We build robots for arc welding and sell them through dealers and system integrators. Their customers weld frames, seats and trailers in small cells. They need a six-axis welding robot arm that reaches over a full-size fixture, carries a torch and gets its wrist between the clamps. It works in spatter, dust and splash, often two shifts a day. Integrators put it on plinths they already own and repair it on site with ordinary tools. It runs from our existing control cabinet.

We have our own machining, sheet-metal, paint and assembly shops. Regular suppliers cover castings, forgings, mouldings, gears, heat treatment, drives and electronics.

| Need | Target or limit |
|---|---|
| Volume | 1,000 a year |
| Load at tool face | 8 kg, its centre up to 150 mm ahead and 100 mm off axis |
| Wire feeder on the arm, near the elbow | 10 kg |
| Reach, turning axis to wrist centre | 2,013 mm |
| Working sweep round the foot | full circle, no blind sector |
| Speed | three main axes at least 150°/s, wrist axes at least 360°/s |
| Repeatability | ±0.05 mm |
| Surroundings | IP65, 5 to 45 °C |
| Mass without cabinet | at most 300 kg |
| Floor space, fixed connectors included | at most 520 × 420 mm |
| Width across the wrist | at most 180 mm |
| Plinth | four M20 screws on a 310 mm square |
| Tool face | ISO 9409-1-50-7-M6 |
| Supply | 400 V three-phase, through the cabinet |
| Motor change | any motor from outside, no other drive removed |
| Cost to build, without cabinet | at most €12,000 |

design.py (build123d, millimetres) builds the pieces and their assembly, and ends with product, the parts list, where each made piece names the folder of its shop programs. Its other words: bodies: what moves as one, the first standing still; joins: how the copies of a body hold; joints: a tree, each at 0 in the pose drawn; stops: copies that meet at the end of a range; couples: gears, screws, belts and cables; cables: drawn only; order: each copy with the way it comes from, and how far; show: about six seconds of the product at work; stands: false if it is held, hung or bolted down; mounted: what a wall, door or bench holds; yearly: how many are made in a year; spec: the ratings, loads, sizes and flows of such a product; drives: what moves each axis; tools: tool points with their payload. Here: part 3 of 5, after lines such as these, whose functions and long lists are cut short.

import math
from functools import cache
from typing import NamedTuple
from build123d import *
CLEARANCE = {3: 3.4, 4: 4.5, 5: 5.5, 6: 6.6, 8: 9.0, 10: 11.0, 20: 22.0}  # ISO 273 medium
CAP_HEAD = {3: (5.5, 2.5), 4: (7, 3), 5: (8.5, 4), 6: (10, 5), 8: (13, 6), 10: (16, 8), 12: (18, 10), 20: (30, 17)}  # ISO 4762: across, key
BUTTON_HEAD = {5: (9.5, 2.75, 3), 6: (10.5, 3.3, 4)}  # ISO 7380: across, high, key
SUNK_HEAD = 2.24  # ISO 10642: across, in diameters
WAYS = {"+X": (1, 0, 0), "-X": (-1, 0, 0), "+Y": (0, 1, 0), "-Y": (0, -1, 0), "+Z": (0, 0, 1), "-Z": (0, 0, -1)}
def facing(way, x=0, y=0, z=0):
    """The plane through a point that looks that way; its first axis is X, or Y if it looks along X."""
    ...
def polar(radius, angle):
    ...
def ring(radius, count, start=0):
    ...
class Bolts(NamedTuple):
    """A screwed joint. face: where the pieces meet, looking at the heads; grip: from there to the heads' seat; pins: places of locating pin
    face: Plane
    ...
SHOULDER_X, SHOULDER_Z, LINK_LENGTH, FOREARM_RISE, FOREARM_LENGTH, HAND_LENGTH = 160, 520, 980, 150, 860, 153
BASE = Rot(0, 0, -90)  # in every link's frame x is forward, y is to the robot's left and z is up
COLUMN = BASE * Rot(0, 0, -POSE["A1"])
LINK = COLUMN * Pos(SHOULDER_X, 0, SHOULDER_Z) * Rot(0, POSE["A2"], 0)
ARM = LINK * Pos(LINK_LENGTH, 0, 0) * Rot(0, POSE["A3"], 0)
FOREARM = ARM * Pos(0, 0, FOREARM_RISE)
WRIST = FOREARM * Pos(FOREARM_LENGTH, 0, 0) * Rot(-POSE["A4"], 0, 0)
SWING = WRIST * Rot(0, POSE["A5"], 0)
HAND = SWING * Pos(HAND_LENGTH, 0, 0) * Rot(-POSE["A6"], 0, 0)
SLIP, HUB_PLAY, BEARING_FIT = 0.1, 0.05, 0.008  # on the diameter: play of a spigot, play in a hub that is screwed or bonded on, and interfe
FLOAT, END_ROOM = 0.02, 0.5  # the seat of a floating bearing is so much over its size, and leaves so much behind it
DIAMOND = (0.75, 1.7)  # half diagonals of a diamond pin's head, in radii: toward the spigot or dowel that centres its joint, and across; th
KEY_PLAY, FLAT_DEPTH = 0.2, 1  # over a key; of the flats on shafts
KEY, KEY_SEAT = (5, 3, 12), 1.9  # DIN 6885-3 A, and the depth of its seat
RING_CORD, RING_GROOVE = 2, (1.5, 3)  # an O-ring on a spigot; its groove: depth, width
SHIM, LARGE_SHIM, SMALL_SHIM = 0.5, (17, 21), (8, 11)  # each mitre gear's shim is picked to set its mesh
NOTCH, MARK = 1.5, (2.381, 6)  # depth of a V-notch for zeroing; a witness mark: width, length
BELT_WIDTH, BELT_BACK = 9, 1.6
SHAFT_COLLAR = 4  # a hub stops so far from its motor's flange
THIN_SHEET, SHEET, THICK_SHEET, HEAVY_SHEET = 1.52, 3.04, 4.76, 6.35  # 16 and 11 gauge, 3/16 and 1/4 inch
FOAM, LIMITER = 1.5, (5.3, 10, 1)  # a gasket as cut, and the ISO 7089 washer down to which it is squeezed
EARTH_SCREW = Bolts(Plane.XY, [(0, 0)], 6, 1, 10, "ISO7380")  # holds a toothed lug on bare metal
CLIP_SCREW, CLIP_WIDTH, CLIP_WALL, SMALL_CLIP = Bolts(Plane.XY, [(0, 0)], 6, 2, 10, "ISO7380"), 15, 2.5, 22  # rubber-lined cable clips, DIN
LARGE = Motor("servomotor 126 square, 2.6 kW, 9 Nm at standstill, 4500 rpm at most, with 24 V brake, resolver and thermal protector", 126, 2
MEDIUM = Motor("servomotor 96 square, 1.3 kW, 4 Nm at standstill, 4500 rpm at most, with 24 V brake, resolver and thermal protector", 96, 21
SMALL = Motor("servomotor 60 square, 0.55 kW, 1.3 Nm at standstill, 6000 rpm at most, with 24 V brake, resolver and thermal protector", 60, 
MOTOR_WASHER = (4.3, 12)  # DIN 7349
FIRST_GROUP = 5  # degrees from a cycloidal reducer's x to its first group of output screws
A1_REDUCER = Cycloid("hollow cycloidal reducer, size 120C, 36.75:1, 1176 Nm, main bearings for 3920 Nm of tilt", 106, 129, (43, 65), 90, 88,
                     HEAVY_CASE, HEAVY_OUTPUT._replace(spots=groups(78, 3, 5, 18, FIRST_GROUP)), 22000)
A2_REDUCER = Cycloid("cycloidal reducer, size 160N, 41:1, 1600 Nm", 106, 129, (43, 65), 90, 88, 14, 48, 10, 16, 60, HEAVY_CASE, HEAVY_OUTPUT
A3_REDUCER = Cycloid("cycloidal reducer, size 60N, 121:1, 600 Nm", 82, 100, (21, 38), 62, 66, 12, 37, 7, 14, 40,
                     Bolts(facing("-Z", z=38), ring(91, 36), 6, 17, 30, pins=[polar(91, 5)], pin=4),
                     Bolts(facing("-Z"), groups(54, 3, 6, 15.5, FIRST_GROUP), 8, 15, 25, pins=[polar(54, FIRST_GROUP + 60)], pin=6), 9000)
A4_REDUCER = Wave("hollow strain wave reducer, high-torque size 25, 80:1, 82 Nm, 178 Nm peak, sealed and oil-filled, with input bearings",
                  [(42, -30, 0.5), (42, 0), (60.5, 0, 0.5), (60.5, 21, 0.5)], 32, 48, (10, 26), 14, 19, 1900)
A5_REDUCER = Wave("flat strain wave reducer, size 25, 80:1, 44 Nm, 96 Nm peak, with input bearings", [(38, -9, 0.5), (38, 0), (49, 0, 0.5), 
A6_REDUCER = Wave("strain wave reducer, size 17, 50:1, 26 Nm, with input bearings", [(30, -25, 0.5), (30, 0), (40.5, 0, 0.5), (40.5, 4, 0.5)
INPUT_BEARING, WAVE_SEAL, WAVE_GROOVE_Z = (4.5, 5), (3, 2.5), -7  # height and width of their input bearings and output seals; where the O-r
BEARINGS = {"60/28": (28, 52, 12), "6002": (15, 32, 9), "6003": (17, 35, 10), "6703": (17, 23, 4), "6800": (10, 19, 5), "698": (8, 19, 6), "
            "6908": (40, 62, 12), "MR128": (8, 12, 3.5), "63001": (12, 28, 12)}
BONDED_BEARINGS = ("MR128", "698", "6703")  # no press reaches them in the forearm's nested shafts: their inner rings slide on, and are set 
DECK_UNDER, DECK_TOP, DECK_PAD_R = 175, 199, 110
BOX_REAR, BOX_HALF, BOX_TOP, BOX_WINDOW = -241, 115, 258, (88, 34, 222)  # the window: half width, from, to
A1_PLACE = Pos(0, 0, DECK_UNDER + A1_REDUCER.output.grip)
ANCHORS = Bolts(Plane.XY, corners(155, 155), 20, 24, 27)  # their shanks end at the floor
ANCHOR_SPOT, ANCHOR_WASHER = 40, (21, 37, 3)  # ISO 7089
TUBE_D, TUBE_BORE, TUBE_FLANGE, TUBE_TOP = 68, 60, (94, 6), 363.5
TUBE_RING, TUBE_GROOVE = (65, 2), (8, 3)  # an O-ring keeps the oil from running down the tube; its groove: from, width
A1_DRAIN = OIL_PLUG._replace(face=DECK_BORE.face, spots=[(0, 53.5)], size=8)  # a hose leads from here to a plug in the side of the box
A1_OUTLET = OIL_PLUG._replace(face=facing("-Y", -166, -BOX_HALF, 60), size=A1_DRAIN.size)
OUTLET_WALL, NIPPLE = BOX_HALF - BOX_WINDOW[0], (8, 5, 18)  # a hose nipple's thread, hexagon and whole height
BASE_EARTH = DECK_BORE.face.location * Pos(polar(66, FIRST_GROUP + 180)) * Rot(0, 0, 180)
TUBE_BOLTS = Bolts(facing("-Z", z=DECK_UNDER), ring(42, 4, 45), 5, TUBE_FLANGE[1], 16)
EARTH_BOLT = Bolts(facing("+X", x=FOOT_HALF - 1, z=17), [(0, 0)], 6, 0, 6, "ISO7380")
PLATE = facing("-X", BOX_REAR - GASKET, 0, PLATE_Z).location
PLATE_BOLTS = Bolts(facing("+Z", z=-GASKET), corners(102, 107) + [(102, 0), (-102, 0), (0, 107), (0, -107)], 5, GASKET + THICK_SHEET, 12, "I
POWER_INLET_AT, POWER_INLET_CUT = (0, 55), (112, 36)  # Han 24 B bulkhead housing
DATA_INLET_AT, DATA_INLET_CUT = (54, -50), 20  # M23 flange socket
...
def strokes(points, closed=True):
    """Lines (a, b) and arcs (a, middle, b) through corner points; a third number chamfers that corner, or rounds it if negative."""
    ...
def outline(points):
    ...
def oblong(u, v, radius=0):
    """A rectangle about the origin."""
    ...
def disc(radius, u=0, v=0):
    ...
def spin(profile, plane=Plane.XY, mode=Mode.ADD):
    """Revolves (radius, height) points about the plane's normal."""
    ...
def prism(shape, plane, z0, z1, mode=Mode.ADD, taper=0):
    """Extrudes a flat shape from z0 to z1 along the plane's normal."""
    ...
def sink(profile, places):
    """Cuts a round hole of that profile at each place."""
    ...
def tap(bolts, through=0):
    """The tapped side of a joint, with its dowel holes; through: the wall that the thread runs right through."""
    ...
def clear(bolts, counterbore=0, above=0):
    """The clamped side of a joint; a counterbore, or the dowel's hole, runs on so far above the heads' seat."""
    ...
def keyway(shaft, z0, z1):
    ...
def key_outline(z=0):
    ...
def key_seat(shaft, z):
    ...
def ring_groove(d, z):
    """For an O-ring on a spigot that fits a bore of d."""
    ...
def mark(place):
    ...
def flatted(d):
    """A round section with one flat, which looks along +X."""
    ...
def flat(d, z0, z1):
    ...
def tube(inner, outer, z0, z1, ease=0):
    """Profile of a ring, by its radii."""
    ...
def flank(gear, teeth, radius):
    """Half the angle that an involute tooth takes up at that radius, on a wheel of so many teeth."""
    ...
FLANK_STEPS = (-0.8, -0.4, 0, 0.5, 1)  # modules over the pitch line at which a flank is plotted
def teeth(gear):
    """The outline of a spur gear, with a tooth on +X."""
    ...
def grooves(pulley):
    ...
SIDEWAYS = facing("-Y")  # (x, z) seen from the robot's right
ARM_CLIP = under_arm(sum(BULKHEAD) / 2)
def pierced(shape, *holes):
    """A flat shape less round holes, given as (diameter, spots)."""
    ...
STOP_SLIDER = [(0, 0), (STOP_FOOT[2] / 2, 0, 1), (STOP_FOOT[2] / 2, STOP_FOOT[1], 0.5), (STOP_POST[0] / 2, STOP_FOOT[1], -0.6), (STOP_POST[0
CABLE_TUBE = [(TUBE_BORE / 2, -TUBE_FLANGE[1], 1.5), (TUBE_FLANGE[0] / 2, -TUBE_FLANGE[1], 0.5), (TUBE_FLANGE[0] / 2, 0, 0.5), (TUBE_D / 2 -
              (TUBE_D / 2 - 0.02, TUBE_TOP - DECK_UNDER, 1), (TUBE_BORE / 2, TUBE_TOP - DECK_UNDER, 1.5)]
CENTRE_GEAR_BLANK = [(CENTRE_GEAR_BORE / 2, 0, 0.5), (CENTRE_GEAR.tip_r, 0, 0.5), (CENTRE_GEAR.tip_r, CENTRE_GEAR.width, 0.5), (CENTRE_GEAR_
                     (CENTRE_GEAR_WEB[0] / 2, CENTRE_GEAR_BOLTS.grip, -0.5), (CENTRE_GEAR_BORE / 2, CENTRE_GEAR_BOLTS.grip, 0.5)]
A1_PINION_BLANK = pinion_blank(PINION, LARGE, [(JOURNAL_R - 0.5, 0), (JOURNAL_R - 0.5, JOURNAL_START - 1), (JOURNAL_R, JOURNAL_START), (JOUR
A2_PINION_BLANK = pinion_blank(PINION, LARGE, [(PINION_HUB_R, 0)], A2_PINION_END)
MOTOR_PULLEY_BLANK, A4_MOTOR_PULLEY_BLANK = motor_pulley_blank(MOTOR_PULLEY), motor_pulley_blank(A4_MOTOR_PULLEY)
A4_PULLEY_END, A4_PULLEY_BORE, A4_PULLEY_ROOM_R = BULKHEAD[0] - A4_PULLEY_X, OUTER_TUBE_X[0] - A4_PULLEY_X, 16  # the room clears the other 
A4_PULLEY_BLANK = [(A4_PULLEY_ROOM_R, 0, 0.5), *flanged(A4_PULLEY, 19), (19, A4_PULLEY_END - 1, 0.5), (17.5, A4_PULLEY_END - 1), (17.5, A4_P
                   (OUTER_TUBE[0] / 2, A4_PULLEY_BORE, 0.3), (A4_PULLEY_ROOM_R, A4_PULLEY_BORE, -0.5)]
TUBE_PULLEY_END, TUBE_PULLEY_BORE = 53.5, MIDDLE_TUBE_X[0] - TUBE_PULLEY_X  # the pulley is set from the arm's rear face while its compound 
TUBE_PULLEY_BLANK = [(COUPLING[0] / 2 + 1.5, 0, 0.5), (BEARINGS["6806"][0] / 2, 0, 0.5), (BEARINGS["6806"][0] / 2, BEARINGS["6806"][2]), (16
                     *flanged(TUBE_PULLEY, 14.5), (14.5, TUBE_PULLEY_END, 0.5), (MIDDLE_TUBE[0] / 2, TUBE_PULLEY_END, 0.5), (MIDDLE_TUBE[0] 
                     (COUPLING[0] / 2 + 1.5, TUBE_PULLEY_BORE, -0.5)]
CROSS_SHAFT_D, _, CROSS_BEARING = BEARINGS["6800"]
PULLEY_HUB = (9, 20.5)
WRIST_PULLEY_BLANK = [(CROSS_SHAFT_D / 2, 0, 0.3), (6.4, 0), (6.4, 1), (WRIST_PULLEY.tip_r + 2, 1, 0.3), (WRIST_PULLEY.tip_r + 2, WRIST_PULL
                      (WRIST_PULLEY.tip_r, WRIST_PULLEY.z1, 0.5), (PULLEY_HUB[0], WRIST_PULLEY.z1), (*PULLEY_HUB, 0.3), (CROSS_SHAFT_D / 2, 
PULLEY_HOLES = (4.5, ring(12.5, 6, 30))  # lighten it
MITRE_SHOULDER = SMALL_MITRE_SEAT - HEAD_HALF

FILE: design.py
CROSS_SHAFT = [(0, MITRE_SHOULDER - CENTRE_FLATS[1]), (CENTRE_SHAFT_D / 2, MITRE_SHOULDER - CENTRE_FLATS[1], 0.4), (CENTRE_SHAFT_D / 2, MITRE_SHOULDER), (6.4, MITRE_SHOULDER), (6.4, CARTRIDGE_NOSE),
               (CROSS_SHAFT_D / 2, CARTRIDGE_NOSE), (CROSS_SHAFT_D / 2, CROSS_SHAFT_END, 0.5), (0, CROSS_SHAFT_END)]
CROSS_FLAT = CROSS_SHAFT_END - 7
SUPPORT_Z, CROSS_SEAL_Z = CARTRIDGE_END - BEARINGS["6806"][2], CARTRIDGE_END - CROSS_BEARING - CROSS_SEAL[2] - 1
SUPPORT_R = BEARINGS["6806"][0] / 2  # the A5 reducer's crossed rollers locate the fork, so its other bearing is pressed on this steel journal and floats in the aluminium
CARTRIDGE = [(BEARINGS["6800"][1] / 2, CARTRIDGE_NOSE, 0.3), (CARTRIDGE_D / 2 - 0.01, CARTRIDGE_NOSE, 3), (CARTRIDGE_D / 2 - 0.01, 0), (CARTRIDGE_FLANGE[0] / 2, 0, 0.3),
             (CARTRIDGE_FLANGE[0] / 2, CARTRIDGE_FLANGE[1], 0.3), (16, CARTRIDGE_FLANGE[1]), (16, SUPPORT_Z), (SUPPORT_R, SUPPORT_Z), (SUPPORT_R, CARTRIDGE_END, 0.5),
             (BEARINGS["6800"][1] / 2, CARTRIDGE_END, 0.3), (BEARINGS["6800"][1] / 2, CARTRIDGE_END - CROSS_BEARING), (CROSS_SEAL[1] / 2, CARTRIDGE_END - CROSS_BEARING, 0.5),
             (CROSS_SEAL[1] / 2, CROSS_SEAL_Z), (7, CROSS_SEAL_Z), (7, CARTRIDGE_NOSE + CROSS_BEARING), (BEARINGS["6800"][1] / 2, CARTRIDGE_NOSE + CROSS_BEARING)]
MIDDLE_SEAL_Z = SPACER[2] - MIDDLE_SEAL[2] - 1
BEARING_SPACER = [*tube(SPACER[1] / 2, SPACER[0] / 2, 0, SPACER[2], 0.3)[:3], (MIDDLE_SEAL[1] / 2, SPACER[2], 0.5), (MIDDLE_SEAL[1] / 2, MIDDLE_SEAL_Z), (SPACER[1] / 2, MIDDLE_SEAL_Z)]
LINER = [(LINER_BORE / 2, -LINER_SKIRT, -1.5), (TUBE_BORE / 2 - 0.6, -LINER_SKIRT, 1), (TUBE_BORE / 2 - 0.6, 0), (TUBE_SEAL[1] / 2 - 0.1, 0, 0.3), (TUBE_SEAL[1] / 2 - 0.1, LINER_FLANGE, 0.3),
         (TUBE_WAY.d / 2 - 0.2, LINER_FLANGE), (TUBE_WAY.d / 2 - 0.2, LINER_TOP, -1.5), (LINER_BORE / 2, LINER_TOP, -8)]
ECCENTRIC_BLANK = [(0, 0), (BEARINGS["63001"][0] / 2, 0, 0.4), (BEARINGS["63001"][0] / 2, ECCENTRIC_BOLT.grip - ECCENTRIC_HEAD[2]), (ECCENTRIC_HEAD[0] / 2, ECCENTRIC_BOLT.grip - ECCENTRIC_HEAD[2]),
                   (ECCENTRIC_HEAD[0] / 2, ECCENTRIC_BOLT.grip, 0.3), (0, ECCENTRIC_BOLT.grip)]
TOOL_FLANGE = [(0, -FLANGE_THICK - FLANGE_SPIGOT[1]), (FLANGE_SPIGOT[0] / 2 - 0.01, -FLANGE_THICK - FLANGE_SPIGOT[1], 0.5), (FLANGE_SPIGOT[0] / 2 - 0.01, -FLANGE_THICK), (FLANGE_D / 2, -FLANGE_THICK, 0.5),
               (FLANGE_D / 2, 0, 0.5), (FLANGE_BORE[0] / 2, 0, 0.5), (FLANGE_BORE[0] / 2, -FLANGE_BORE[1]), (0, -FLANGE_BORE[1])]
GAUGE = [(GAUGE_BORE / 2, -GAUGE_THREAD[1]), (GAUGE_THREAD[0] / 2, -GAUGE_THREAD[1], 0.8), (GAUGE_THREAD[0] / 2, -GAUGE_NECK[1]), (GAUGE_NECK[0] / 2, -GAUGE_NECK[1]), (GAUGE_NECK[0] / 2, 0),
         (GAUGE_HEAD[0] / 2, 0, 0.3), (GAUGE_HEAD[0] / 2, GAUGE_HEAD[1], 1), (GAUGE_BORE / 2, GAUGE_HEAD[1])]


def set_screw(way, outside, shaft, z, size, length):
    """A set screw in a hub of that outside radius, its tip on the shaft."""
    return Bolts(facing(way, *(outside * v for v in WAYS[way][:2]), z), [(0, 0)], size, shaft + length - outside, length, "ISO4026")


A4_MOTOR_PULLEY_SET = [set_screw("+Y", SMALL_HUB_R, SMALL.shaft / 2, 14, 4, 5)]
MOTOR_PULLEY_SET = [set_screw("+Y", SMALL_HUB_R, SMALL.shaft / 2, 6.7, 3, 5)]
WRIST_PULLEY_SET = [set_screw("+X", PULLEY_HUB[0], CROSS_SHAFT_D / 2 - FLAT_DEPTH, PULLEY_HUB[1] - 3.2, 3, 5)]
COUPLING_SET = [set_screw("+X", COUPLING[0] / 2, CENTRE_SHAFT_D / 2 - FLAT_DEPTH, COUPLING[1] - 5, 3, 6)]


def tap_hub(screws):
    for bolts in screws:
        tap(bolts, bolts.length - bolts.grip + 2)


def cut_teeth(gear, z0):
    prism(disc(gear.tip_r + 2).cut(teeth(gear)), Plane.XY, z0, z0 + gear.width, Mode.SUBTRACT)


def make_stop_slider():
    with BuildPart() as slider:
        spin(STOP_SLIDER)
        prism(oblong(STOP_FOOT[0], 2 * STOP_FOOT[2]), Plane.XY, 0, STOP_POST[1], Mode.INTERSECT)
    return slider.part


def finger_path():
    knee = FINGER_KNEE - FINGER_ROOT
    corner = (FINGER_X - FINGER_ROOT, -(FINGER_X - FINGER_KNEE) * math.tan(math.radians(FINGER_DROOP)), -FINGER_BEND)
    return strokes([(0, 0), (knee, 0, -FINGER_BEND), corner, (corner[0], FINGER_TIP - FINGER_Z)], closed=False)


FINGER_HOLE = facing("+Y", CROSS_BOLT.face.origin.X - FINGER_ROOT, FINGER_D / 2)


def make_stop_finger():
    with BuildPart() as finger:
        path = Plane.XZ.location * Wire([Edge.make_line(*s) if len(s) == 2 else Edge.make_three_point_arc(*s) for s in finger_path()])
        sweep(facing("+X").location * disc(FINGER_D / 2), path)
        chamfer([e for f in finger.faces().filter_by(GeomType.PLANE) for e in f.edges()], 1.5)
        prism(disc(CROSS_BOLT_HOLE / 2), FINGER_HOLE, 1, -FINGER_D - 1, Mode.SUBTRACT)
    return finger.part


def make_cable_tube():
    with BuildPart() as pipe:
        spin(CABLE_TUBE)
        spin(tube(TUBE_RING[0] / 2, TUBE_D / 2, TUBE_GROOVE[0], sum(TUBE_GROOVE)), mode=Mode.SUBTRACT)
        clear(TUBE_BOLTS.at(Pos(0, 0, -DECK_UNDER)))
    return pipe.part


def make_cable_liner():
    with BuildPart() as liner:
        spin(LINER)
    return liner.part


def make_centre_gear():
    with BuildPart() as gear:
        spin(CENTRE_GEAR_BLANK)
        cut_teeth(CENTRE_GEAR, 0)
        clear(CENTRE_GEAR_BOLTS)
    return gear.part


def make_a1_pinion():
    with BuildPart() as pinion:
        spin(A1_PINION_BLANK)
        cut_teeth(PINION, A1_PINION_END - PINION.width)
        keyway(LARGE, 0, A1_PINION_END)
    return pinion.part


def make_a2_pinion():
    with BuildPart() as pinion:
        spin(A2_PINION_BLANK)
        cut_teeth(PINION, A2_PINION_END - PINION.width)
        keyway(LARGE, 0, A2_PINION_END)
    return pinion.part


def make_a4_motor_pulley():
    with BuildPart() as pulley:
        spin(A4_MOTOR_PULLEY_BLANK)
        grooves(A4_MOTOR_PULLEY)
        keyway(SMALL, 0, A4_MOTOR_PULLEY.z1)
        tap_hub(A4_MOTOR_PULLEY_SET)
    return pulley.part


def make_a4_pulley():
    with BuildPart() as pulley:
        spin(A4_PULLEY_BLANK)
        grooves(A4_PULLEY)
        keyway(OUTER_KEYED, A4_PULLEY_BORE, A4_PULLEY_END)
    return pulley.part


def make_motor_pulley():
    with BuildPart() as pulley:
        spin(MOTOR_PULLEY_BLANK)
        grooves(MOTOR_PULLEY)
        keyway(SMALL, 0, MOTOR_PULLEY.z1)
        tap_hub(MOTOR_PULLEY_SET)
    return pulley.part


def make_tube_pulley():
    with BuildPart() as pulley:
        spin(TUBE_PULLEY_BLANK)
        grooves(TUBE_PULLEY)
        keyway(MIDDLE_KEYED, TUBE_PULLEY_BORE, TUBE_PULLEY_END)
    return pulley.part


def make_wrist_pulley():
    with BuildPart() as pulley:
        spin(WRIST_PULLEY_BLANK)
        grooves(WRIST_PULLEY)
        tap_hub(WRIST_PULLEY_SET)
        tap(GUIDE_BOLTS)
        for u, v in PULLEY_HOLES[1]:
            prism(disc(PULLEY_HOLES[0] / 2, u, v), Plane.XY, 0, WRIST_PULLEY.z1, Mode.SUBTRACT)
    return pulley.part


OUTER_LENGTH, MIDDLE_LENGTH, CENTRE_LENGTH = (x1 - x0 for x0, x1 in (OUTER_TUBE_X, MIDDLE_TUBE_X, CENTRE_SHAFT_X))
OUTER_SEATS = [(BULKHEAD[0] - OUTER_TUBE_X[0], BEARINGS["60/28"][2])]
MIDDLE_SEATS = [(FOREARM_LENGTH + x - MIDDLE_TUBE_X[0], BEARINGS["6003"][2]) for x in (A4_OUTPUT_X, SPACER_X + SPACER[2])]


def relieved(size, length, seats):
    """Profile of a tube that is full size only at its pressed bearings, each given by its start and width, so that hubs slide on."""
    full, thin, inside = size[0] / 2, (size[0] - HUB_PLAY) / 2, size[1] / 2
    steps = [p for z, width in seats for p in ((thin, z), (full, z), (full, z + width), (thin, z + width))]
    return [(inside, 0, 0.3), (thin, 0, 0.3), *steps, (thin, length, 0.3), (inside, length, 0.3)]


def make_outer_tube():
    with BuildPart() as shaft:
        spin(relieved(OUTER_TUBE, OUTER_LENGTH, OUTER_SEATS))
        for x in OUTER_KEYS:
            key_seat(OUTER_KEYED, x - OUTER_TUBE_X[0])
    return shaft.part


def make_middle_tube():
    with BuildPart() as shaft:
        spin(relieved(MIDDLE_TUBE, MIDDLE_LENGTH, MIDDLE_SEATS))
        for x in MIDDLE_KEYS:
            key_seat(MIDDLE_KEYED, x - MIDDLE_TUBE_X[0])
    return shaft.part

def make_centre_shaft():
    with BuildPart() as shaft:
        spin(tube(0, CENTRE_SHAFT_D / 2, 0, CENTRE_LENGTH, 0.3))
        flat(CENTRE_SHAFT_D, 0, CENTRE_FLATS[0])
        flat(CENTRE_SHAFT_D, CENTRE_LENGTH - CENTRE_FLATS[1], CENTRE_LENGTH)
    return shaft.part


def make_eccentric():
    with BuildPart() as eccentric:
        spin(ECCENTRIC_BLANK)
        prism(oblong(2 * ECCENTRIC_HEAD[0], ECCENTRIC_HEAD[1]), Plane.XY, 0, ECCENTRIC_BOLT.grip, Mode.INTERSECT)
        clear(ECCENTRIC_BOLT)
    return eccentric.part


def make_bearing_spacer():
    with BuildPart() as spacer:
        spin(BEARING_SPACER)
        ring_groove(WRIST_BORE.d, SPACER_GROOVE_Z)
    return spacer.part


def make_cartridge():
    with BuildPart() as cartridge:
        spin(CARTRIDGE)
        ring_groove(CARTRIDGE_D, CARTRIDGE_GROOVE_Z)
        clear(CARTRIDGE_BOLTS)
    return cartridge.part


def make_cross_shaft():
    with BuildPart() as shaft:
        spin(CROSS_SHAFT)
        flat(CENTRE_SHAFT_D, CROSS_SHAFT[0][1], MITRE_SHOULDER)
        flat(CROSS_SHAFT_D, CROSS_FLAT, CROSS_SHAFT_END)
    return shaft.part


def make_tool_flange():
    with BuildPart() as flange:  # ISO 9409-1-50-7-M6
        spin(TOOL_FLANGE)
        tap(TOOL_HOLES, FLANGE_THICK)
        clear(FLANGE_BOLTS, 8, FLANGE_THICK - FLANGE_BOLTS.grip)
        mark(FLANGE_MARK)
    return flange.part


def make_gauge_cartridge():  # carries the zeroing probe, and its reamed bore guides the probe's stylus
    with BuildPart() as gauge:
        spin(GAUGE)
    return gauge.part


# ---------------------------------------------------------------- bought pieces


@cache
def round_piece(*profile):
    with BuildPart() as piece:
        spin(profile)
    return piece.part


def make_ring(inner, outer, z0, z1, ease=0):
    return round_piece(*tube(inner, outer, z0, z1, ease))


@cache
def make_screw(head, d, length):
    tip = [(0, -length), (d / 2, -length, min(0.12 * d, 0.6))]
    with BuildPart() as screw:
        if head == "ISO4762":
            (across, key), top = CAP_HEAD[d], d
            spin([*tip, (d / 2, 0), (across / 2, 0), (across / 2, top, 0.09 * d), (0, top)])
        elif head == "ISO7380":
            across, top, key = BUTTON_HEAD[d]
            spin([*tip, (d / 2, 0), (across / 2, 0), (across / 2, 0.15 * top), (0.33 * across, 0.85 * top, -0.4 * d), (0.2 * across, top), (0, top)])
        elif head == "ISO10642":
            top, key = 0, CAP_HEAD[d - 1][1]
            spin([*tip, (d / 2, (1 - SUNK_HEAD) * d / 2), (SUNK_HEAD * d / 2, 0), (0, 0)])
        else:
            top, key = 0, d / 2
            spin([*tip, (d / 2, 0), (0, 0)])
        prism(outline(ring(key / math.sqrt(3), 6)), Plane.XY, top, top - 0.45 * d, Mode.SUBTRACT)
    return screw.part


def make_dowel(d, length):
    return make_ring(0, d / 2, 0, length, d / 10)


@cache
def make_diamond_pin(d):
    """An m6 shank below the joint's face, and a g6 head over it that bears only along y."""
    r, half = d / 2, 1.5 * d
    u, v = (k * r for k in DIAMOND)
    with BuildPart() as pin:
        spin([(0, -half), (r + 0.006, -half, d / 10), (r + 0.006, 0), (r - 0.005, 0), (r - 0.005, half, d / 8), (0, half)])
        prism(disc(2 * r).cut(outline([(u, 0), (0, v), (-u, 0), (0, -v)])), Plane.XY, 0, half, Mode.SUBTRACT)
    return pin.part


@cache
def make_o_ring(bore, cord):
    with BuildPart() as seal:
        Torus((bore + cord) / 2, cord / 2)
    return seal.part


def o_ring_groove(bore, cord, z, way):
    """In a face at that height which looks that way along z."""
    middle = (bore + cord) / 2
    spin(tube(middle - 0.68 * cord, middle + 0.68 * cord, *sorted((z, z - way * 0.76 * cord))), mode=Mode.SUBTRACT)


def make_bearing_ring(name, outer):
    d, outside, width = BEARINGS[name]
    split = (d + 0.32 * (outside - d)) / 2
    hole = d + FLOAT if name in BONDED_BEARINGS and d == CENTRE_SHAFT_D else d - BEARING_FIT  # the centre shaft is stock bar, so its sliding fit is drawn in the rings
    return make_ring(split + 0.02, (outside + BEARING_FIT) / 2, 0, width, 0.2) if outer else make_ring(hole / 2, split, 0, width, 0.2)


def ring_size(d):
    """Of the O-ring on a spigot that fits a bore of d."""
    return d - 2 * RING_GROOVE[0], RING_CORD


def spigot_ring(d, z):
    return Pos(0, 0, z + RING_GROOVE[1] / 2) * make_o_ring(*ring_size(d))


def corner_ring(bore, cord):
    return Pos(0, 0, 0.41 * cord) * make_o_ring(bore, cord)


@cache
def make_key():
    with BuildPart() as key:
        prism(key_outline(), facing("+X"), 0, KEY[1])
    return key.part


def make_shim(size):
    return make_ring((size[0] + HUB_PLAY) / 2, size[1] / 2, 0, SHIM)


def make_lip_seal(d, outside, z0, width):
    """Its lip is drawn free, smaller than the shaft; it is open toward +z."""
    r, wall, web = d / 2, (outside - d) / 8, z0 + min(2, width / 3)
    return round_piece((r - wall / 2, z0 + width - 1), (r - wall / 2, z0), (outside / 2, z0), (outside / 2, z0 + width), (outside / 2 - wall, z0 + width), (outside / 2 - wall, web), (r + wall, web), (r + wall, z0 + width - 1))


def tapped_unit(bolts):
    sink([(0, 1), (bolts.size / 2, 1), (bolts.size / 2, -bolts.thread), (0, -bolts.thread)], bolts.places)
    if bolts.pins:
        sink([(0, 1), (bolts.pin / 2, 1), (bolts.pin / 2, -1.5 * bolts.pin), (0, -1.5 * bolts.pin)], bolts.pin_places)


def motor_room(m):
    """Radius of the housing's bore, and where along z the front bearing, stator, rear bearing, brake and resolver lie."""
    at = lambda a, b: (-round(a * m.length), -round(b * m.length))
    return m.circle / 2 - CAP_HEAD[m.screw][0] / 2 - 6, at(0.09, 0.03), at(0.56, 0.13), at(0.66, 0.60), at(0.81, 0.68), at(0.95, 0.87)


@cache
def make_motor_housing(m):
    r, front, _, rear, _, _ = motor_room(m)
    half, notch = m.side / 2 - 0.5, m.circle / 2 / math.sqrt(2) - (MOTOR_WASHER[1] + BELT_SETTING if m.washer else CAP_HEAD[m.screw][0] + 1) / 2
    corner = [(half, notch - 1, 1.5), (notch, notch, -2), (notch - 1, half, 1.5)]
    shell = outline([(c * x - s * y, s * x + c * y, ease) for c, s in ring(1, 4) for x, y, ease in corner])
    cap = -round(0.8 * m.length)
    with BuildPart() as housing:
        prism(oblong(m.side, m.side, m.side / 12), Plane.XY, -m.flange, 0)
        prism(disc(m.spigot / 2), Plane.XY, 0, 3)
        prism(shell, Plane.XY, cap + 1, -m.flange)
        prism(disc(r + 3), Plane.XY, cap, cap + 1)
        prism(shell, Plane.XY, 4 - m.length, cap)
        prism(disc(r + 2), Plane.XY, -m.length, 4 - m.length)
        for socket in m.sockets:
            x, y, z = socket.position
            prism(disc(min(8, m.side / 9), y, z - 19), facing("+X"), half - 2, x)
            spin([(0, -28), (11, -28, -5), (11, 0), (7, 0), (7, -10), (0, -10)], Plane(socket))
        seat = m.shaft + 1
        spin([(0, 3 - m.length), (r, 3 - m.length), (r, rear[0]), (seat, rear[0]), (seat, rear[1]), (r, rear[1]), (r, front[0]), (seat, front[0]), (seat, front[1]),
              (m.shaft / 2 + 3.5, front[1]), (m.shaft / 2 + 3.5, 3), (0, 3)], mode=Mode.SUBTRACT)
        o_ring_groove(m.o_ring, m.cord, 0, 1)
        sink(tube(0, m.hole / 2, 0, m.flange), m.bolts.places)
    return housing.part


@cache
def make_motor_rotor(m):
    r, front, stator, _, brake, resolver = motor_room(m)
    core, end = m.shaft / 2 + 3, m.shaft_length
    band = lambda radius, z0, z1: [(core, z0), (radius, z0), (radius, z1), (core, z1)]
    with BuildPart() as rotor:  # shaft, resolver rotor, brake disc and magnets
        spin([(0, resolver[0]), (core, resolver[0]), *band(0.9 * r, brake[0] - 4, brake[0] - 1), *band(0.6 * r, stator[0] + 4, stator[1] - 4), (core, SHAFT_COLLAR), (m.shaft / 2, SHAFT_COLLAR),
              (m.shaft / 2, end, 0.5), (0, end)])
        prism(Pos(0, (end + SHAFT_COLLAR) / 2) * oblong(m.key - 0.04, end - SHAFT_COLLAR - 8, m.key / 2 - 0.1), facing("+X"), m.shaft / 4, m.key_top)
        if m is not SMALL:
            tapped_unit(SHAFT_ENDS["A1" if m is LARGE else "A3"])
    return rotor.part


def make_motor_stator(m):
    r, _, (z0, z1), *_ = motor_room(m)
    gap = 0.6 * r + 0.6
    return round_piece((gap, z0 + 4), (gap + 1, z0 + 4), (gap + 1, z0 - 3, -2), (r - 2, z0 - 3, -2), (r - 2, z0 + 4), (r, z0 + 4), (r, z1 - 4), (r - 2, z1 - 4), (r - 2, z1 + 3, -2), (gap + 1, z1 + 3, -2),
                       (gap + 1, z1 - 4), (gap, z1 - 4))


def make_motor_bearing(m):
    z0, z1 = motor_room(m)[1]
    return make_ring(m.shaft / 2 + 3.02, m.shaft + 1, z0, z1, 0.3)


def make_motor_brake(m):
    r, *_, brake, _ = motor_room(m)
    return make_ring(m.shaft / 2 + 4, r, *brake, 0.5)


def make_motor_resolver(m):
    r, *_, (z0, z1) = motor_room(m)
    inner = m.shaft / 2 + 3.4
    return round_piece((inner, z0), (inner + 8, z0), (inner + 8, z1 - 3), (r, z1 - 3), (r, z1), (inner, z1))


def make_plug(r, length):
    return round_piece((0, -8), (7, -8), (7, 0), (r, 0, 0.6), (r, 16, 0.6), (r - 1.5, 16), (r - 1.5, 20), (r - 0.5, 20, 0.5), (r - 0.5, length - 14, 0.5), (r - 3, length - 12), (r - 3, length, 1.5), (0, length))


def cycloid_levels(c):
    """Top of the output plate, underside of the hold plate, the case's bore, and the cranks' places."""
    return round(0.29 * c.length), round(0.8 * c.length), c.body_r - 7, ring(c.crank_circle, 3, FIRST_GROUP + 60)


THROW = 1.3  # of the cycloidal discs


def make_cycloid_case(c):
    plate, hold, bore_r, _ = cycloid_levels(c)
    with BuildPart() as case:
        spin([(bore_r, 5), (c.body_r, 5, 1), (c.body_r, c.flange[0]), (c.flange_r, c.flange[0], 1), (c.flange_r, c.flange[1], 1), (c.body_r, c.flange[1]), (c.body_r, c.length - 2, 1),
              (bore_r, c.length - 2), (bore_r, hold), (bore_r - 2, hold), (bore_r - 2, plate), (bore_r, plate)])
        o_ring_groove(2 * c.body_r + 2, 2.5, c.flange[1], 1)
        clear(c.case)
        if c is A2_REDUCER:
            sink(tube(0, CLEARANCE[A2_ZERO.pin] / 2, 0, A2_ZERO.grip), A2_ZERO.pin_places)
    return case.part


def make_cycloid_carrier(c):
    plate, hold, _, cranks = cycloid_levels(c)
    with BuildPart() as carrier:
        spin(tube(c.hollow_r if c is A1_REDUCER else 0, c.carrier_r, 0, plate, 0.5))
        spin(tube(c.hollow_r + 3 if c is A1_REDUCER else c.sun_r, c.carrier_r, hold, c.length, 0.5))
        for u, v in ring(c.crank_circle, 3, FIRST_GROUP):
            prism(disc(1.6 * c.crank_r, u, v), Plane.XY, plate, hold)
        for u, v in cranks:
            prism(disc(c.crank_r, u, v), Plane.XY, 0.7 * plate, c.length, Mode.SUBTRACT)
        o_ring_groove(2 * c.seal_r, 2.5, 0, -1)
        tapped_unit(c.output)
    return carrier.part


def make_cycloid_disc(c):
    plate, hold, bore_r, cranks = cycloid_levels(c)
    lobes = [Vector(*polar(bore_r - 2.3 - THROW * (1 + 2 * (k % 2)), 360 * k / 78)) for k in range(78)]
    with BuildPart() as wheel:
        shape = Face(Wire([Edge.make_three_point_arc(lobes[k - 1], lobes[k], lobes[k + 1]) for k in range(0, 78, 2)]))
        prism(pierced(shape, (2 * c.crank_r + 8, cranks), (3.2 * c.crank_r + 2 * THROW + 2, ring(c.crank_circle, 3, FIRST_GROUP)), (2 * c.hollow_r + 6, [(0, 0)])), Plane.XY, 0, (hold - plate) / 2 - 1.5)
    return wheel.part


def cycloid_discs(c):
    plate, hold, *_ = cycloid_levels(c)
    return [Pos(THROW, 0, plate + 1), Pos(-THROW, 0, (plate + hold) / 2 + 0.5)]


def make_cycloid_crank(c):
    plate, hold, *_ = cycloid_levels(c)
    with BuildPart() as crank:  # with its spur gear's blank
        prism(disc(c.crank_r), Plane.XY, 0.7 * plate, c.length + 2)
        prism(disc(c.crank_circle - c.sun_r - 0.5), Plane.XY, c.length + 2, c.length + 12)
        for x, _, z in (p.position for p in cycloid_discs(c)):
            prism(disc(c.crank_r + 4, x), Plane.XY, z, z + (hold - plate) / 2 - 1.5)
    return crank.part


def make_cycloid_bearing(c):
    plate, _, bore_r, _ = cycloid_levels(c)
    return make_ring(c.carrier_r + 0.02, bore_r, 0, round(plate / 2) - 1, 0.5)


def cycloid_bearings(c):
    plate, hold, *_ = cycloid_levels(c)
    return [Pos(0, 0, plate - round(plate / 2) + 1), Pos(0, 0, hold)]


def make_cycloid_seal(c):
    plate, _, bore_r, _ = cycloid_levels(c)
    return make_lip_seal(2 * c.carrier_r, 2 * bore_r, 5, round(plate / 2) - 4.5)


def make_cycloid_input(c, m, reach):
    """The sun and its hub for a motor whose flange lies so far from the output face."""
    hub = m.shaft / 2 + 8
    with BuildPart() as sun:
        spin([(0, c.length - 16), (c.sun_r - 0.03, c.length - 16, 0.5), (c.sun_r - 0.03, c.length + 14), (hub, c.length + 14), (hub, reach - SHAFT_COLLAR, 0.5), (m.shaft / 2, reach - SHAFT_COLLAR, 0.5),
              (m.shaft / 2, reach - m.shaft_length - 2), (0, reach - m.shaft_length - 2)])
        keyway(m, reach - m.shaft_length, reach)
        prism(disc(CLEARANCE[SHAFT_ENDS["A3"].size] / 2), Plane.XY, 0, reach, Mode.SUBTRACT)
    return sun.part


SLEEVE_FACE, SUN_BEARING_Z = CENTRE_GEAR_Z - A1_PLACE.position.Z, GEAR_ROOM_TOP + SUN_BEARING_SEAT.depth - END_ROOM - BEARINGS["6816"][2]
SHAFT_ENDS = {axis: Bolts(facing("+Z", z=LARGE.shaft_length), [(0, 0)], 8, end + PINION_WASHER[2] - LARGE.shaft_length, length) for axis, end, length in (("A1", A1_PINION_END, 100), ("A2", A2_PINION_END, 20))}
SHAFT_ENDS["A3"] = Bolts(facing("+Z", z=MEDIUM.shaft_length), [(0, 0)], 6, A3_MOTOR_Y - A3_PLACE.position.Y - A3_REDUCER.length + 16 - MEDIUM.shaft_length, 22)
A2_SLEEVE_FACE = A2_GEAR_Y - A2_PLACE.position.Y


def make_a1_sun():
    c, seat = A1_REDUCER, SUN_BEARING_Z - A1_PLACE.position.Z
    with BuildPart() as sun:
        spin([(c.hollow_r, c.length - 10), (c.hollow_r + 2.97, c.length - 10), (c.hollow_r + 2.97, c.length + 2), (c.sun_r, c.length + 2), (c.sun_r, c.length + 14), (57, c.length + 14), (57, SLEEVE_FACE),
              ((CENTRE_GEAR_BORE - SLIP) / 2, SLEEVE_FACE), ((CENTRE_GEAR_BORE - SLIP) / 2, seat, 0.5), (BEARINGS["6816"][0] / 2, seat), (BEARINGS["6816"][0] / 2, seat + 9.5, 0.5), (c.hollow_r, seat + 9.5)])
        tapped_unit(CENTRE_GEAR_BOLTS.at(Pos(0, 0, SLEEVE_FACE)))
    return sun.part


def make_a2_sun():
    c, (d, _, width), seat = A2_REDUCER, BEARINGS["6002"], A2_BEARING_Y - A2_PLACE.position.Y
    with BuildPart() as sun:
        spin([(0, c.length - 16), (c.sun_r - 0.03, c.length - 16, 0.5), (c.sun_r - 0.03, c.length + 13), (57, c.length + 13), (57, A2_SLEEVE_FACE), ((CENTRE_GEAR_BORE - SLIP) / 2, A2_SLEEVE_FACE),
              ((CENTRE_GEAR_BORE - SLIP) / 2, A2_SLEEVE_FACE + 6, 0.5), (10, A2_SLEEVE_FACE + 6), (10, seat), (d / 2, seat), (d / 2, seat + width, 0.5), (0, seat + width)])
        tapped_unit(CENTRE_GEAR_BOLTS.at(Pos(0, 0, A2_SLEEVE_FACE)))
    return sun.part


def wave_race(w):
    r, z = w.output_r + 0.15, w.output[0] + 2.7
    return [(r - 2.2, z), (r, z - 2.2), (r + 2.2, z), (r, z + 2.2)]


def wave_levels(w):
    """The case's rear face, the inside of its rear wall, and its front face."""
    return w.outside[0][1], w.outside[0][1] + INPUT_BEARING[1] + 0.5, w.outside[-1][1]


def make_wave_case(w, bolts):
    (rear, wall, top), race, gland = wave_levels(w), w.hub_r + INPUT_BEARING[0], w.output_r + WAVE_SEAL[0]
    with BuildPart() as case:  # circular spline and the bearing's outer ring
        spin([(race, rear), *w.outside, (gland, top), (gland, top - WAVE_SEAL[1]), (w.output_r + 0.3, top - WAVE_SEAL[1]), (w.output_r + 0.3, w.output[0] - 0.5), (w.spline_r, w.output[0] - 0.5),
              (w.spline_r, wall), (race - 1, wall), (race - 1, wall - 0.5), (race, wall - 0.5)])
        spin(wave_race(w), mode=Mode.SUBTRACT)
        ring_groove(2 * w.outside[0][0], WAVE_GROOVE_Z)
        if w is A4_REDUCER:
            tapped_unit(bolts)
            sink(tube(0, SETTING_PIN / 2, top - 1.5 * SETTING_PIN, top), [Pos(u, v) for u, v in A4_ZERO.pins])
        else:
            clear(bolts, CAP_HEAD[bolts.size][0] + 0.5, top - bolts.grip) if top > bolts.grip else clear(bolts)
    return case.part


def make_wave_output(w, bolts):
    rear, (z0, z1), race = wave_levels(w)[1] + 0.5, w.output, w.hub_r + INPUT_BEARING[0]
    floor = z0 + INPUT_BEARING[1] + 0.5
    middle = [(w.bore_r, z1), (w.bore_r, floor)] if w is A4_REDUCER else [(w.bore_r, z1), (w.bore_r, z1 - 3), (0, z1 - 3), (0, floor)]
    with BuildPart() as output:  # flexspline and the bearing's inner ring
        spin([(w.spline_r - 1.1, z0), (w.spline_r - 1.1, rear), (w.spline_r - 0.3, rear), (w.spline_r - 0.3, z0), (w.output_r, z0), (w.output_r, z1, 0.5), *middle, (race, floor), (race, z0)])
        spin(wave_race(w), mode=Mode.SUBTRACT)
        tapped_unit(bolts)
        if w is A4_REDUCER:
            o_ring_groove(*A4_OUTPUT_RING, z1, 1)
    return output.part


def make_wave_rollers(w):
    return round_piece(*wave_race(w))


def make_wave_seal(w):
    return make_lip_seal(2 * w.output_r, 2 * (w.output_r + WAVE_SEAL[0]), 0, WAVE_SEAL[1])


def wave_seal(w, place):
    return place * facing("-Z", z=wave_levels(w)[2]).location * make_wave_seal(w)


def input_bearings(w, case, output):
    """One stands in the case's rear wall, the other in the output."""
    piece = make_ring(w.hub_r + 0.02, w.hub_r + INPUT_BEARING[0], 0, INPUT_BEARING[1], 0.2)
    return [case * Pos(0, 0, wave_levels(w)[0]) * piece, output * Pos(0, 0, w.output[0]) * piece]


def make_wave_generator(w, end):
    rear, cam, hub_r, tip = wave_levels(w)[1] + 0.5, w.spline_r - 1.15, w.hub_r, w.output[0] + INPUT_BEARING[1]
    with BuildPart() as generator:
        spin([(0, end), (hub_r, end, 0.4), (hub_r, rear), (cam, rear, 0.5), (cam, rear + 8, 0.5), (hub_r, rear + 8), (hub_r, tip, 0.3), (0, tip)])
        if w is A4_REDUCER:
            floor, passage = OUTER_TUBE_X[1] - CONE_FRONT, BEARINGS["6703"][1] / 2 + 0.5
            spin([(0, end), (OUTER_TUBE[0] / 2 + 1, end), (OUTER_TUBE[0] / 2, end + 1), (OUTER_TUBE[0] / 2, floor), (passage, floor), (passage, tip), (0, tip)], mode=Mode.SUBTRACT)
            keyway(OUTER_KEYED, end, floor)
        if w is A5_REDUCER:
            prism(disc((MIDDLE_TUBE[0] - HUB_PLAY) / 2), Plane.XY, end - WHEEL_STUB, end)
            key_seat(MIDDLE_KEYED, WHEEL_KEY - HEAD_HALF)
        if w is A6_REDUCER:
            prism(flatted(CENTRE_SHAFT_D), Plane.XY, end - CENTRE_FLATS[1], end)
    return generator.part


WHEEL_KEY = WHEEL_SEAT - (WHEEL_STUB + SHIM) / 2


@cache
def make_mitre_gear(gear, back):
    """A straight mitre gear; its apex is the origin and a tooth lies on +X."""
    cone, virtual = gear.pitch_r * math.sqrt(2), gear.teeth * math.sqrt(2)
    shrink, root = 1 - gear.width / cone, (cone - 1.25 * gear.module) / math.sqrt(2)
    radii = [cone + k * gear.module for k in (-1.45, *FLANK_STEPS)]
    on_back_cone = lambda u, v: Vector(u / math.sqrt(2), v, 2 * gear.pitch_r - u / math.sqrt(2))
    rise, fall = ([on_back_cone(*polar(r, way * math.degrees(flank(gear, virtual, r)))) for r in radii] for way in (-1, 1))
    ends = [Face(Wire([Edge.make_spline([p * k for p in rise]), Edge.make_line(rise[-1] * k, fall[-1] * k), Edge.make_spline([p * k for p in fall[::-1]]),
                       Edge.make_line(fall[0] * k, rise[0] * k)])) for k in (shrink, 1)]
    heel, toe = (root * 1.01, (2 * gear.pitch_r - root) * 1.01), (root * (shrink - 0.01), (2 * gear.pitch_r - root) * (shrink - 0.01))
    small, r = gear is SMALL_MITRE, MIDDLE_TUBE[0] / 2
    front = math.ceil(2 * toe[1]) / 2
    hub = [(heel[0] - 1, back), (0, back), (0, front)] if small else [(heel[0] - 1.5, heel[1] + 1.5), (13, heel[1] + 1.5), (13, back, 0.5), (r, back, 0.3), (r, front)]
    with BuildPart() as tooth:
        loft(ends)
    with BuildPart() as mitre:
        spin([(toe[0] - front + toe[1], front), toe, heel, *hub])
        with PolarLocations(0, gear.teeth):
            add(tooth.part)
        if small:
            prism(flatted(CENTRE_SHAFT_D + HUB_PLAY), Plane.XY, 0, back, Mode.SUBTRACT)
        else:
            keyway(MIDDLE_KEYED, 0, back)
        if back > WHEEL_SEAT:
            prism(disc(BEARINGS["698"][1] / 2), Plane.XY, 0, SMALL_MITRE_SEAT + BEARINGS["698"][2], Mode.SUBTRACT)
    return mitre.part


def make_belt(pulley, span, idler=None):
    """The belt's back round two like pulleys, and under a roller at half the span, given by its height and radius; its teeth are left out."""
    def loop(r, bend):
        rise, far = Vector(span / 2, idler[0] if idler else 0), Vector(span, 0)
        dip = math.degrees(math.asin((r + bend) / rise.length) - math.atan2(rise.Y, rise.X)) if idler else 0
        a, b = Vector(*polar(r, 90 - dip)), far + Vector(*polar(r, 90 + dip))
        c, d = (rise + Vector(*polar(bend, way * dip - 90)) for way in (1, -1))
        run = [Edge.make_line(b, c), Edge.make_three_point_arc(c, rise - Vector(0, bend), d), Edge.make_line(d, a)] if idler else [Edge.make_line(b, a)]
        return Face(Wire([Edge.make_three_point_arc(a, (-r, 0), (0, -r)), Edge.make_line((0, -r), (span, -r)), Edge.make_three_point_arc((span, -r), (span + r, 0), b), *run]))
    roller = idler[1] + 0.02 if idler else 0
    with BuildPart() as belt:
        prism(loop(pulley.tip_r + BELT_BACK, roller), Plane.XY, 0, BELT_WIDTH)
        prism(loop(pulley.tip_r, roller + BELT_BACK), Plane.XY, 0, BELT_WIDTH, Mode.SUBTRACT)
    return belt.part


def make_coupling():
    with BuildPart() as coupling:
        spin([(0, 0), (COUPLING[0] / 2, 0, 0.5), (COUPLING[0] / 2, COUPLING[1], 0.5), (0, COUPLING[1])])
        depth = CENTRE_SHAFT_X[0] - COUPLING_X
        prism(disc(SMALL.shaft / 2), Plane.XY, 0, depth - 0.3, Mode.SUBTRACT)
        keyway(SMALL, 0, depth - 0.3)
        prism(flatted(CENTRE_SHAFT_D + HUB_PLAY), Plane.XY, depth, COUPLING[1], Mode.SUBTRACT)
        tap_hub(COUPLING_SET)
    return coupling.part


@cache
def make_conduit_holder():
    """Stands on z = 0; the conduit runs along x."""
    with BuildPart() as holder:
        half = CLAMP_WIDTH / 2
        spin([(CLAMP_BORE / 2, -half, 1), (CLAMP_R - 7, -half, 1), (CLAMP_R - 7, 3 - half), (CLAMP_R - 1, 3 - half, -3), (CLAMP_R - 1, half - 3, -3), (CLAMP_R - 7, half - 3), (CLAMP_R - 7, half, 1),
              (CLAMP_BORE / 2, half, 1)], facing("+X", z=CLAMP_R))
        prism(oblong(CLAMP_WIDTH - 10, 36, 3), Plane.XY, 0, 12)
        tapped_unit(CLAMP_BOLTS)
    return holder.part


def make_power_inlet():
    u, v = POWER_INLET_CUT
    with BuildPart() as inlet:  # Han 24 B
        prism(oblong(140, 43, 4), Plane.XY, 0, POWER_INLET_BOLTS.grip)
        prism(oblong(u + 8, 43, 4), Plane.XY, POWER_INLET_BOLTS.grip, 29)
        prism(oblong(u, v, 3), Plane.XY, 12, 29, Mode.SUBTRACT)
        prism(oblong(u - 6, v - 2, 3), Plane.XY, -20, 24)
        clear(POWER_INLET_BOLTS._replace(face=Plane.XY))
    return inlet.part


def make_data_inlet():
    with BuildPart() as inlet:  # M23
        prism(oblong(31, 31, 3), Plane.XY, 0, DATA_INLET_BOLTS.grip)
        spin([(0, -14), (DATA_INLET_CUT / 2 - 0.2, -14), (DATA_INLET_CUT / 2 - 0.2, 1), (11.5, 1), (11.5, 21), (9.5, 21), (9.5, 9), (0, 9)])
        clear(DATA_INLET_BOLTS._replace(face=Plane.XY))
    return inlet.part


def make_earth_lug():
    with BuildPart() as lug:
        spin(tube(3.2, 6, 0, EARTH_SCREW.grip))
        prism(outline([(4, 0), (6.4, 0), (7.2, 2), (9, 2), (9, 3), (6.6, 3), (5.8, 1), (4, 1)]), SIDEWAYS, -2, 2)
        spin(tube(0, 2.6, 8, 17), facing("+X", z=4.6))
    return lug.part


def clip_eye(d):
    """The middle of a cable clip's eye, from the foot of its screw; the cables run along y."""
    return Pos(d / 2 + CLIP_WALL + 9, 0, d / 2 + CLIP_WALL + 0.5)


def make_cable_clip(d):
    x, _, z = clip_eye(d).position
    with BuildPart() as clip:
        prism(outline([(-7, -CLIP_WIDTH / 2, -5), (x, -CLIP_WIDTH / 2), (x, CLIP_WIDTH / 2), (-7, CLIP_WIDTH / 2, -5)]), Plane.XY, 0, CLIP_SCREW.grip)
        spin(tube(d / 2, d / 2 + CLIP_WALL, -CLIP_WIDTH / 2, CLIP_WIDTH / 2), facing("+Y", x, 0, z))
        clear(CLIP_SCREW)
    return clip.part


def make_entry(kind):
    """Its two halves and its slit grommets are drawn as one."""
    with BuildPart() as frame:
        prism(pierced(oblong(*ENTRY_SIZE), *((d, [(u, v)]) for d, u, v in GROMMETS[kind])), Plane.XY, 0, ENTRY_HEIGHT)
        clear(ENTRY_BOLTS)
    return frame.part


@cache
def make_nipple():
    thread, hexagon, height = NIPPLE
    with BuildPart() as nipple:
        prism(outline(ring(11 / math.sqrt(3), 6)), Plane.XY, 0, hexagon)
        spin([(0, -thread), (A1_DRAIN.size / 2, -thread, 0.5), (A1_DRAIN.size / 2, 1), (3, 1), (3, height - 4), (3.5, height - 4), (2.8, height), (0, height)])
        prism(disc(2.2), Plane.XY, -thread, height, Mode.SUBTRACT)
    return nipple.part

def make_stop_buffer():
    with BuildPart() as buffer:
        prism(oblong(*STOP_BUFFER), Plane.XY, 0, STOP_FOOT[1])
    return buffer.part


def make_zero_pin():
    d, length = ZERO_PIN
    r = d / 2 + 0.006  # m6
    return round_piece((0, 0), (r, 0, 0.8), (r, length, 0.3), (2 * NOTCH, length), (0, length - 2 * NOTCH))


def make_standoff():
    """Its head is pressed flush into the plate; the head is drawn as a tight collar."""
    r, core, (_, high) = STANDOFF[0] / 2, BOARD_BOLTS.size / 2, STANDOFF
    return round_piece((0, -high), (r + 0.04, -high), (r + 0.04, THICK_SHEET - high), (r, THICK_SHEET - high), (r, 0), (core, 0), (core, -BOARD_BOLTS.thread), (0, -BOARD_BOLTS.thread))


def make_limiter():
    return make_ring(LIMITER[0] / 2, LIMITER[1] / 2, 0, LIMITER[2])


def make_stud_buffer():
    d, high = BUFFER
    return round_piece((0, -BUFFER_STUD.length), (BUFFER_STUD.size / 2, -BUFFER_STUD.length), (BUFFER_STUD.size / 2, 0), (d / 2, 0), (d / 2, high, -3), (0, high))


# ---------------------------------------------------------------- where everything stands


def meshed(place, toward, gear, gap):
    """Turns a gear's place about its axis until a tooth, or a gap, looks at the other place."""
    x, y, _ = (place.inverse() * toward).position
    return place * Rot(0, 0, math.degrees(math.atan2(y, x)) + gap * 180 / gear.teeth)


def along(x, way="+X"):
    return facing(way, x).location


MOTORS = {"A1": (LARGE, COLUMN * A1_MOTOR), "A2": (LARGE, COLUMN * A2_MOTOR), "A3": (MEDIUM, FOREARM * A3_MOTOR), **{axis: (SMALL, FOREARM * place) for axis, place in zip(WRIST_MOTOR_Y, WRIST_MOTORS)}}
ROTORS = {axis: place for axis, (_, place) in MOTORS.items()}
ROTORS["A1"] = meshed(ROTORS["A1"], COLUMN, PINION, True)
ROTORS["A2"] = meshed(ROTORS["A2"], LINK, PINION, True)
ROTORS["A6"] = ROTORS["A6"] * Rot(0, 0, 90)
CASES = {A1_REDUCER.name: COLUMN * A1_PLACE, A2_REDUCER.name: COLUMN * SHOULDER * A2_PLACE, A3_REDUCER.name: ARM * A3_PLACE}
CARRIERS = {A1_REDUCER.name: BASE * A1_PLACE, A2_REDUCER.name: LINK * A2_PLACE, A3_REDUCER.name: LINK * ELBOW * A3_PLACE}
SUNS = {axis: meshed(CASES[c.name], ROTORS[axis], CENTRE_GEAR, False) for axis, c in (("A1", A1_REDUCER), ("A2", A2_REDUCER))}
CENTRE_GEARS = {"A1": SUNS["A1"] * Pos(0, 0, SLEEVE_FACE), "A2": SUNS["A2"] * Pos(0, 0, A2_SLEEVE_FACE)}
CROSS_SHAFTS = [frame * place * Rot(0, 0, 180 / SMALL_MITRE.teeth) for frame, place in zip((WRIST, SWING), CARTRIDGES)]
WRIST_PULLEYS = [place * Pos(0, 0, CARTRIDGE_END) for place in CROSS_SHAFTS]
A5_WHEEL = WRIST * facing("+Y").location * Rot(0, 0, 180 / LARGE_MITRE.teeth)
FLANGE = HAND * along(0)
STOP = BASE * Pos(STOP_X, 0, BOX_TOP - STOP_POCKET_DEPTH)
CLAMPS = [COLUMN * LOWER_CLAMP, FOREARM * UPPER_CLAMP]
EARTH_LUGS = {"base": BASE * BASE_EARTH, "column": COLUMN * COLUMN_EARTH, "link arm": LINK * LINK_EARTH}
CLIPS = {"column": COLUMN * COLUMN_CLIP, "arm": FOREARM * ARM_CLIP}
KEYS = [*(FOREARM * along(x) * Pos(shaft.floor, 0) for shaft, row in ((OUTER_KEYED, OUTER_KEYS), (MIDDLE_KEYED, MIDDLE_KEYS)) for x in row), A5_WHEEL * Pos(MIDDLE_KEYED.floor, 0, WHEEL_KEY)]
SMALL_MITRES = [WRIST * along(0, "-X"), *(place * Pos(0, 0, -HEAD_HALF) for place in CROSS_SHAFTS), SWING * along(BELT_SPAN)]
A6_OUTPUT_BOLTS = FLANGE_BOLTS.at(Pos(0, 0, HAND_LENGTH - NOSE_END))
A4_OUTPUT_OWN = A4_OUTPUT_BOLTS.at(A4_PLACE.inverse() * Pos(FOREARM_LENGTH, 0, 0))

# Each screwed joint: its screws as they stand in the product, their body, and the copy that holds its pins.
# Screws in turning parts or in holes that run through into a sealed room, and all set screws, are set with thread locker; the others are locked by their preload.
FASTENINGS = {
    "anchor": (ANCHORS._replace(grip=ANCHORS.grip + ANCHOR_WASHER[2]).at(BASE), "base", None),
    "earth": (EARTH_BOLT.at(BASE), "base", None),
    "plate": (PLATE_BOLTS.at(BASE * PLATE), "base", None),
    "power inlet": (POWER_INLET_BOLTS.at(BASE * PLATE), "base", None),
    "data inlet": (DATA_INLET_BOLTS.at(BASE * PLATE), "base", None),
    "board": (BOARD_BOLTS.at(BASE * PLATE), "base", None),
    "hood": (HOOD_BOLTS._replace(grip=HOOD_BOLTS.grip + BONDED_SEAL[2]).at(BASE * HOOD), "base", None),
    **{f"{kind} entry": (ENTRY_BOLTS.at(BASE * HOOD * place), "base", None) for kind, place in ENTRIES.items()},
    "A1 drain": (A1_OUTLET._replace(grip=-1).at(BASE), "base", None),
    **{f"{body} earth": (EARTH_SCREW.at(place), body, None) for body, place in EARTH_LUGS.items()},
    **{f"{body} clip": (CLIP_SCREW.at(place), body, None) for body, place in CLIPS.items()},
    **{f"conduit clip {k}": (CLIP_SCREW.at(LINK * place), "link arm", None) for k, place in enumerate(LINK_CLIPS)},
    "stop cover": (STOP_BOLTS.at(BASE), "base", None),
    "cable tube": (TUBE_BOLTS.at(BASE), "base", None),
    "A1 output": (A1_REDUCER.output.at(BASE * A1_PLACE), "base", "Base-1"),
    "A1 case": (A1_REDUCER.case.at(COLUMN * A1_PLACE), "column", "Column-1"),
    **{f"{axis} gear": (CENTRE_GEAR_BOLTS.at(place), f"{axis} sun", None) for axis, place in CENTRE_GEARS.items()},
    **{f"{axis} pinion": (b.at(ROTORS[axis]), f"{axis} rotor", None) for axis, b in SHAFT_ENDS.items()},
    "cross bolt": (CROSS_BOLT.at(COLUMN), "column", None),
    "finger": (FINGER_SCREW.at(COLUMN), "column", None),
    "lower bracket": (LOWER_BRACKET_BOLTS.at(COLUMN), "column", None),
    "lower holder": (CLAMP_BOLTS.at(CLAMPS[0]), "column", None),
    "A1 filler": (A1_FILLER.at(COLUMN), "column", None),
    "A2 oil": (A2_PLUGS.at(COLUMN), "column", None),
    "pinion drain": (PINION_DRAIN.at(COLUMN), "column", None),
    **{f"A3 oil {k}": (b.at(FOREARM), "arm", None) for k, b in enumerate(A3_PLUGS)},
    "A2 case": (A2_REDUCER.case._replace(spots=[spot for spot in A2_REDUCER.case.spots if spot not in BLOCK_BOLTS.spots]).at(CASES[A2_REDUCER.name]), "column", "Column-1"),
    "A2 stop": (BLOCK_BOLTS.at(COLUMN * BLOCK_PLACE), "column", None),
    "A2 output": (A2_REDUCER.output.at(CARRIERS[A2_REDUCER.name]), "link arm", "Link arm-1"),
    "A3 output": (A3_REDUCER.output.at(CARRIERS[A3_REDUCER.name]), "link arm", "Link arm-1"),
    "A3 case": (A3_REDUCER.case.at(CASES[A3_REDUCER.name]), "arm", "Arm housing-1"),
    **{f"{axis} motor": (m.bolts.at(place), "column" if m is LARGE else "arm", None) for axis, (m, place) in MOTORS.items()},
    "upper bracket": (ARM_PAD_BOLTS.at(FOREARM), "arm", None),
    "upper holder": (CLAMP_BOLTS.at(CLAMPS[1]), "arm", None),
    "motor plate": (MOTOR_PLATE_BOLTS.at(FOREARM), "arm", "Arm housing-1"),
    "extension": (EXTENSION_BOLTS.at(FOREARM), "arm", "Extension-1"),
    "cone": (CONE_BOLTS.at(FOREARM), "arm", "Forearm cone-1"),
    "A4 case": (A4_CASE_BOLTS.at(FOREARM * A4_PLACE), "arm", "Forearm cone-1"),
    "belt ports": (BELT_PORTS.at(FOREARM), "arm", None),
    "A4 motor pulley": (A4_MOTOR_PULLEY_SET[0].at(ROTORS["A4"]), "A4 rotor", None),
    "motor pulley": (MOTOR_PULLEY_SET[0].at(ROTORS["A5"]), "A5 rotor", None),
    "coupling": (COUPLING_SET[0].at(FOREARM * along(COUPLING_X)), "A6 rotor", None),
    "A4 output": (A4_OUTPUT_BOLTS.at(WRIST), "wrist", None),
    "A5 case": (A5_CASE_BOLTS.at(WRIST * A5_PLACE), "wrist", "Wrist body-1"),
    "head oil": (HEAD_PLUG.at(WRIST), "wrist", None),
    "nose oil": (NOSE_PLUG.at(SWING), "swing", None),
    "eccentric": (ECCENTRIC_BOLT.at(SWING * IDLER), "swing", None),
    "rear cartridge": (CARTRIDGE_BOLTS.at(WRIST * CARTRIDGES[0]), "wrist", None),
    "front cartridge": (CARTRIDGE_BOLTS.at(SWING * CARTRIDGES[1]), "swing", None),
    "rear pulley": (WRIST_PULLEY_SET[0].at(WRIST_PULLEYS[0]), "rear cross shaft", None),
    "front pulley": (WRIST_PULLEY_SET[0].at(WRIST_PULLEYS[1]), "front cross shaft", None),
    **{f"{which} guide": (GUIDE_BOLTS.at(place), f"{which} cross shaft", None) for which, place in zip(("rear", "front"), WRIST_PULLEYS)},
    "A5 output": (A5_OUTPUT_BOLTS.at(SWING * A5_PLACE), "swing", None),
    "cheek": (CHEEK_BOLTS.at(SWING), "swing", "Swing housing-1"),
    "near cover": (COVER_BOLTS.at(SWING * COVERS[0]), "swing", None),
    "far cover": (COVER_BOLTS.at(SWING * COVERS[1]), "swing", None),
    "A6 case": (A6_CASE_BOLTS.at(SWING * A6_PLACE), "swing", None),
    "flange": (FLANGE_BOLTS.at(FLANGE), "hand", None),
}
PAINTED = ("A2 case", "A2 stop", "A2 output", "A3 case", "A3 output", "extension", "A4 case", "A4 output", "A6 case", "near cover", "far cover")  # sprayed with the castings
PINNED_FROM_ABOVE = ("A1 output", "A2 output", "A3 output", "A4 case")  # their pins sit in the clamped piece, the others' in the tapped one
SCREW_KINDS = {"ISO4762": "Cap screw", "ISO7380": "Button screw", "ISO10642": "Countersunk screw", "ISO4026": "Set screw"}


def screw_name(joint):
    b = FASTENINGS[joint][0]
    return "Anchor screw" if joint == "anchor" else f"{'Painted screw' if joint in PAINTED else SCREW_KINDS[b.head]} M{b.size}x{b.length}"


def dowel_name(joint):
    d = FASTENINGS[joint][0].pin
    return f"Dowel {d}x{3 * d}"


def diamond_name(joint):
    d = FASTENINGS[joint][0].pin
    return f"Diamond pin {d}x{3 * d}"


def pin_way(joint):
    """The way in which a joint's pins stand out of their casting."""
    return 0, 0, -1 if joint in PINNED_FROM_ABOVE else 1


def screws(name):
    return [place * Pos(0, 0, b.grip) * make_screw(b.head, b.size, b.length) for joint, (b, *_) in FASTENINGS.items() if screw_name(joint) == name for place in b.places]
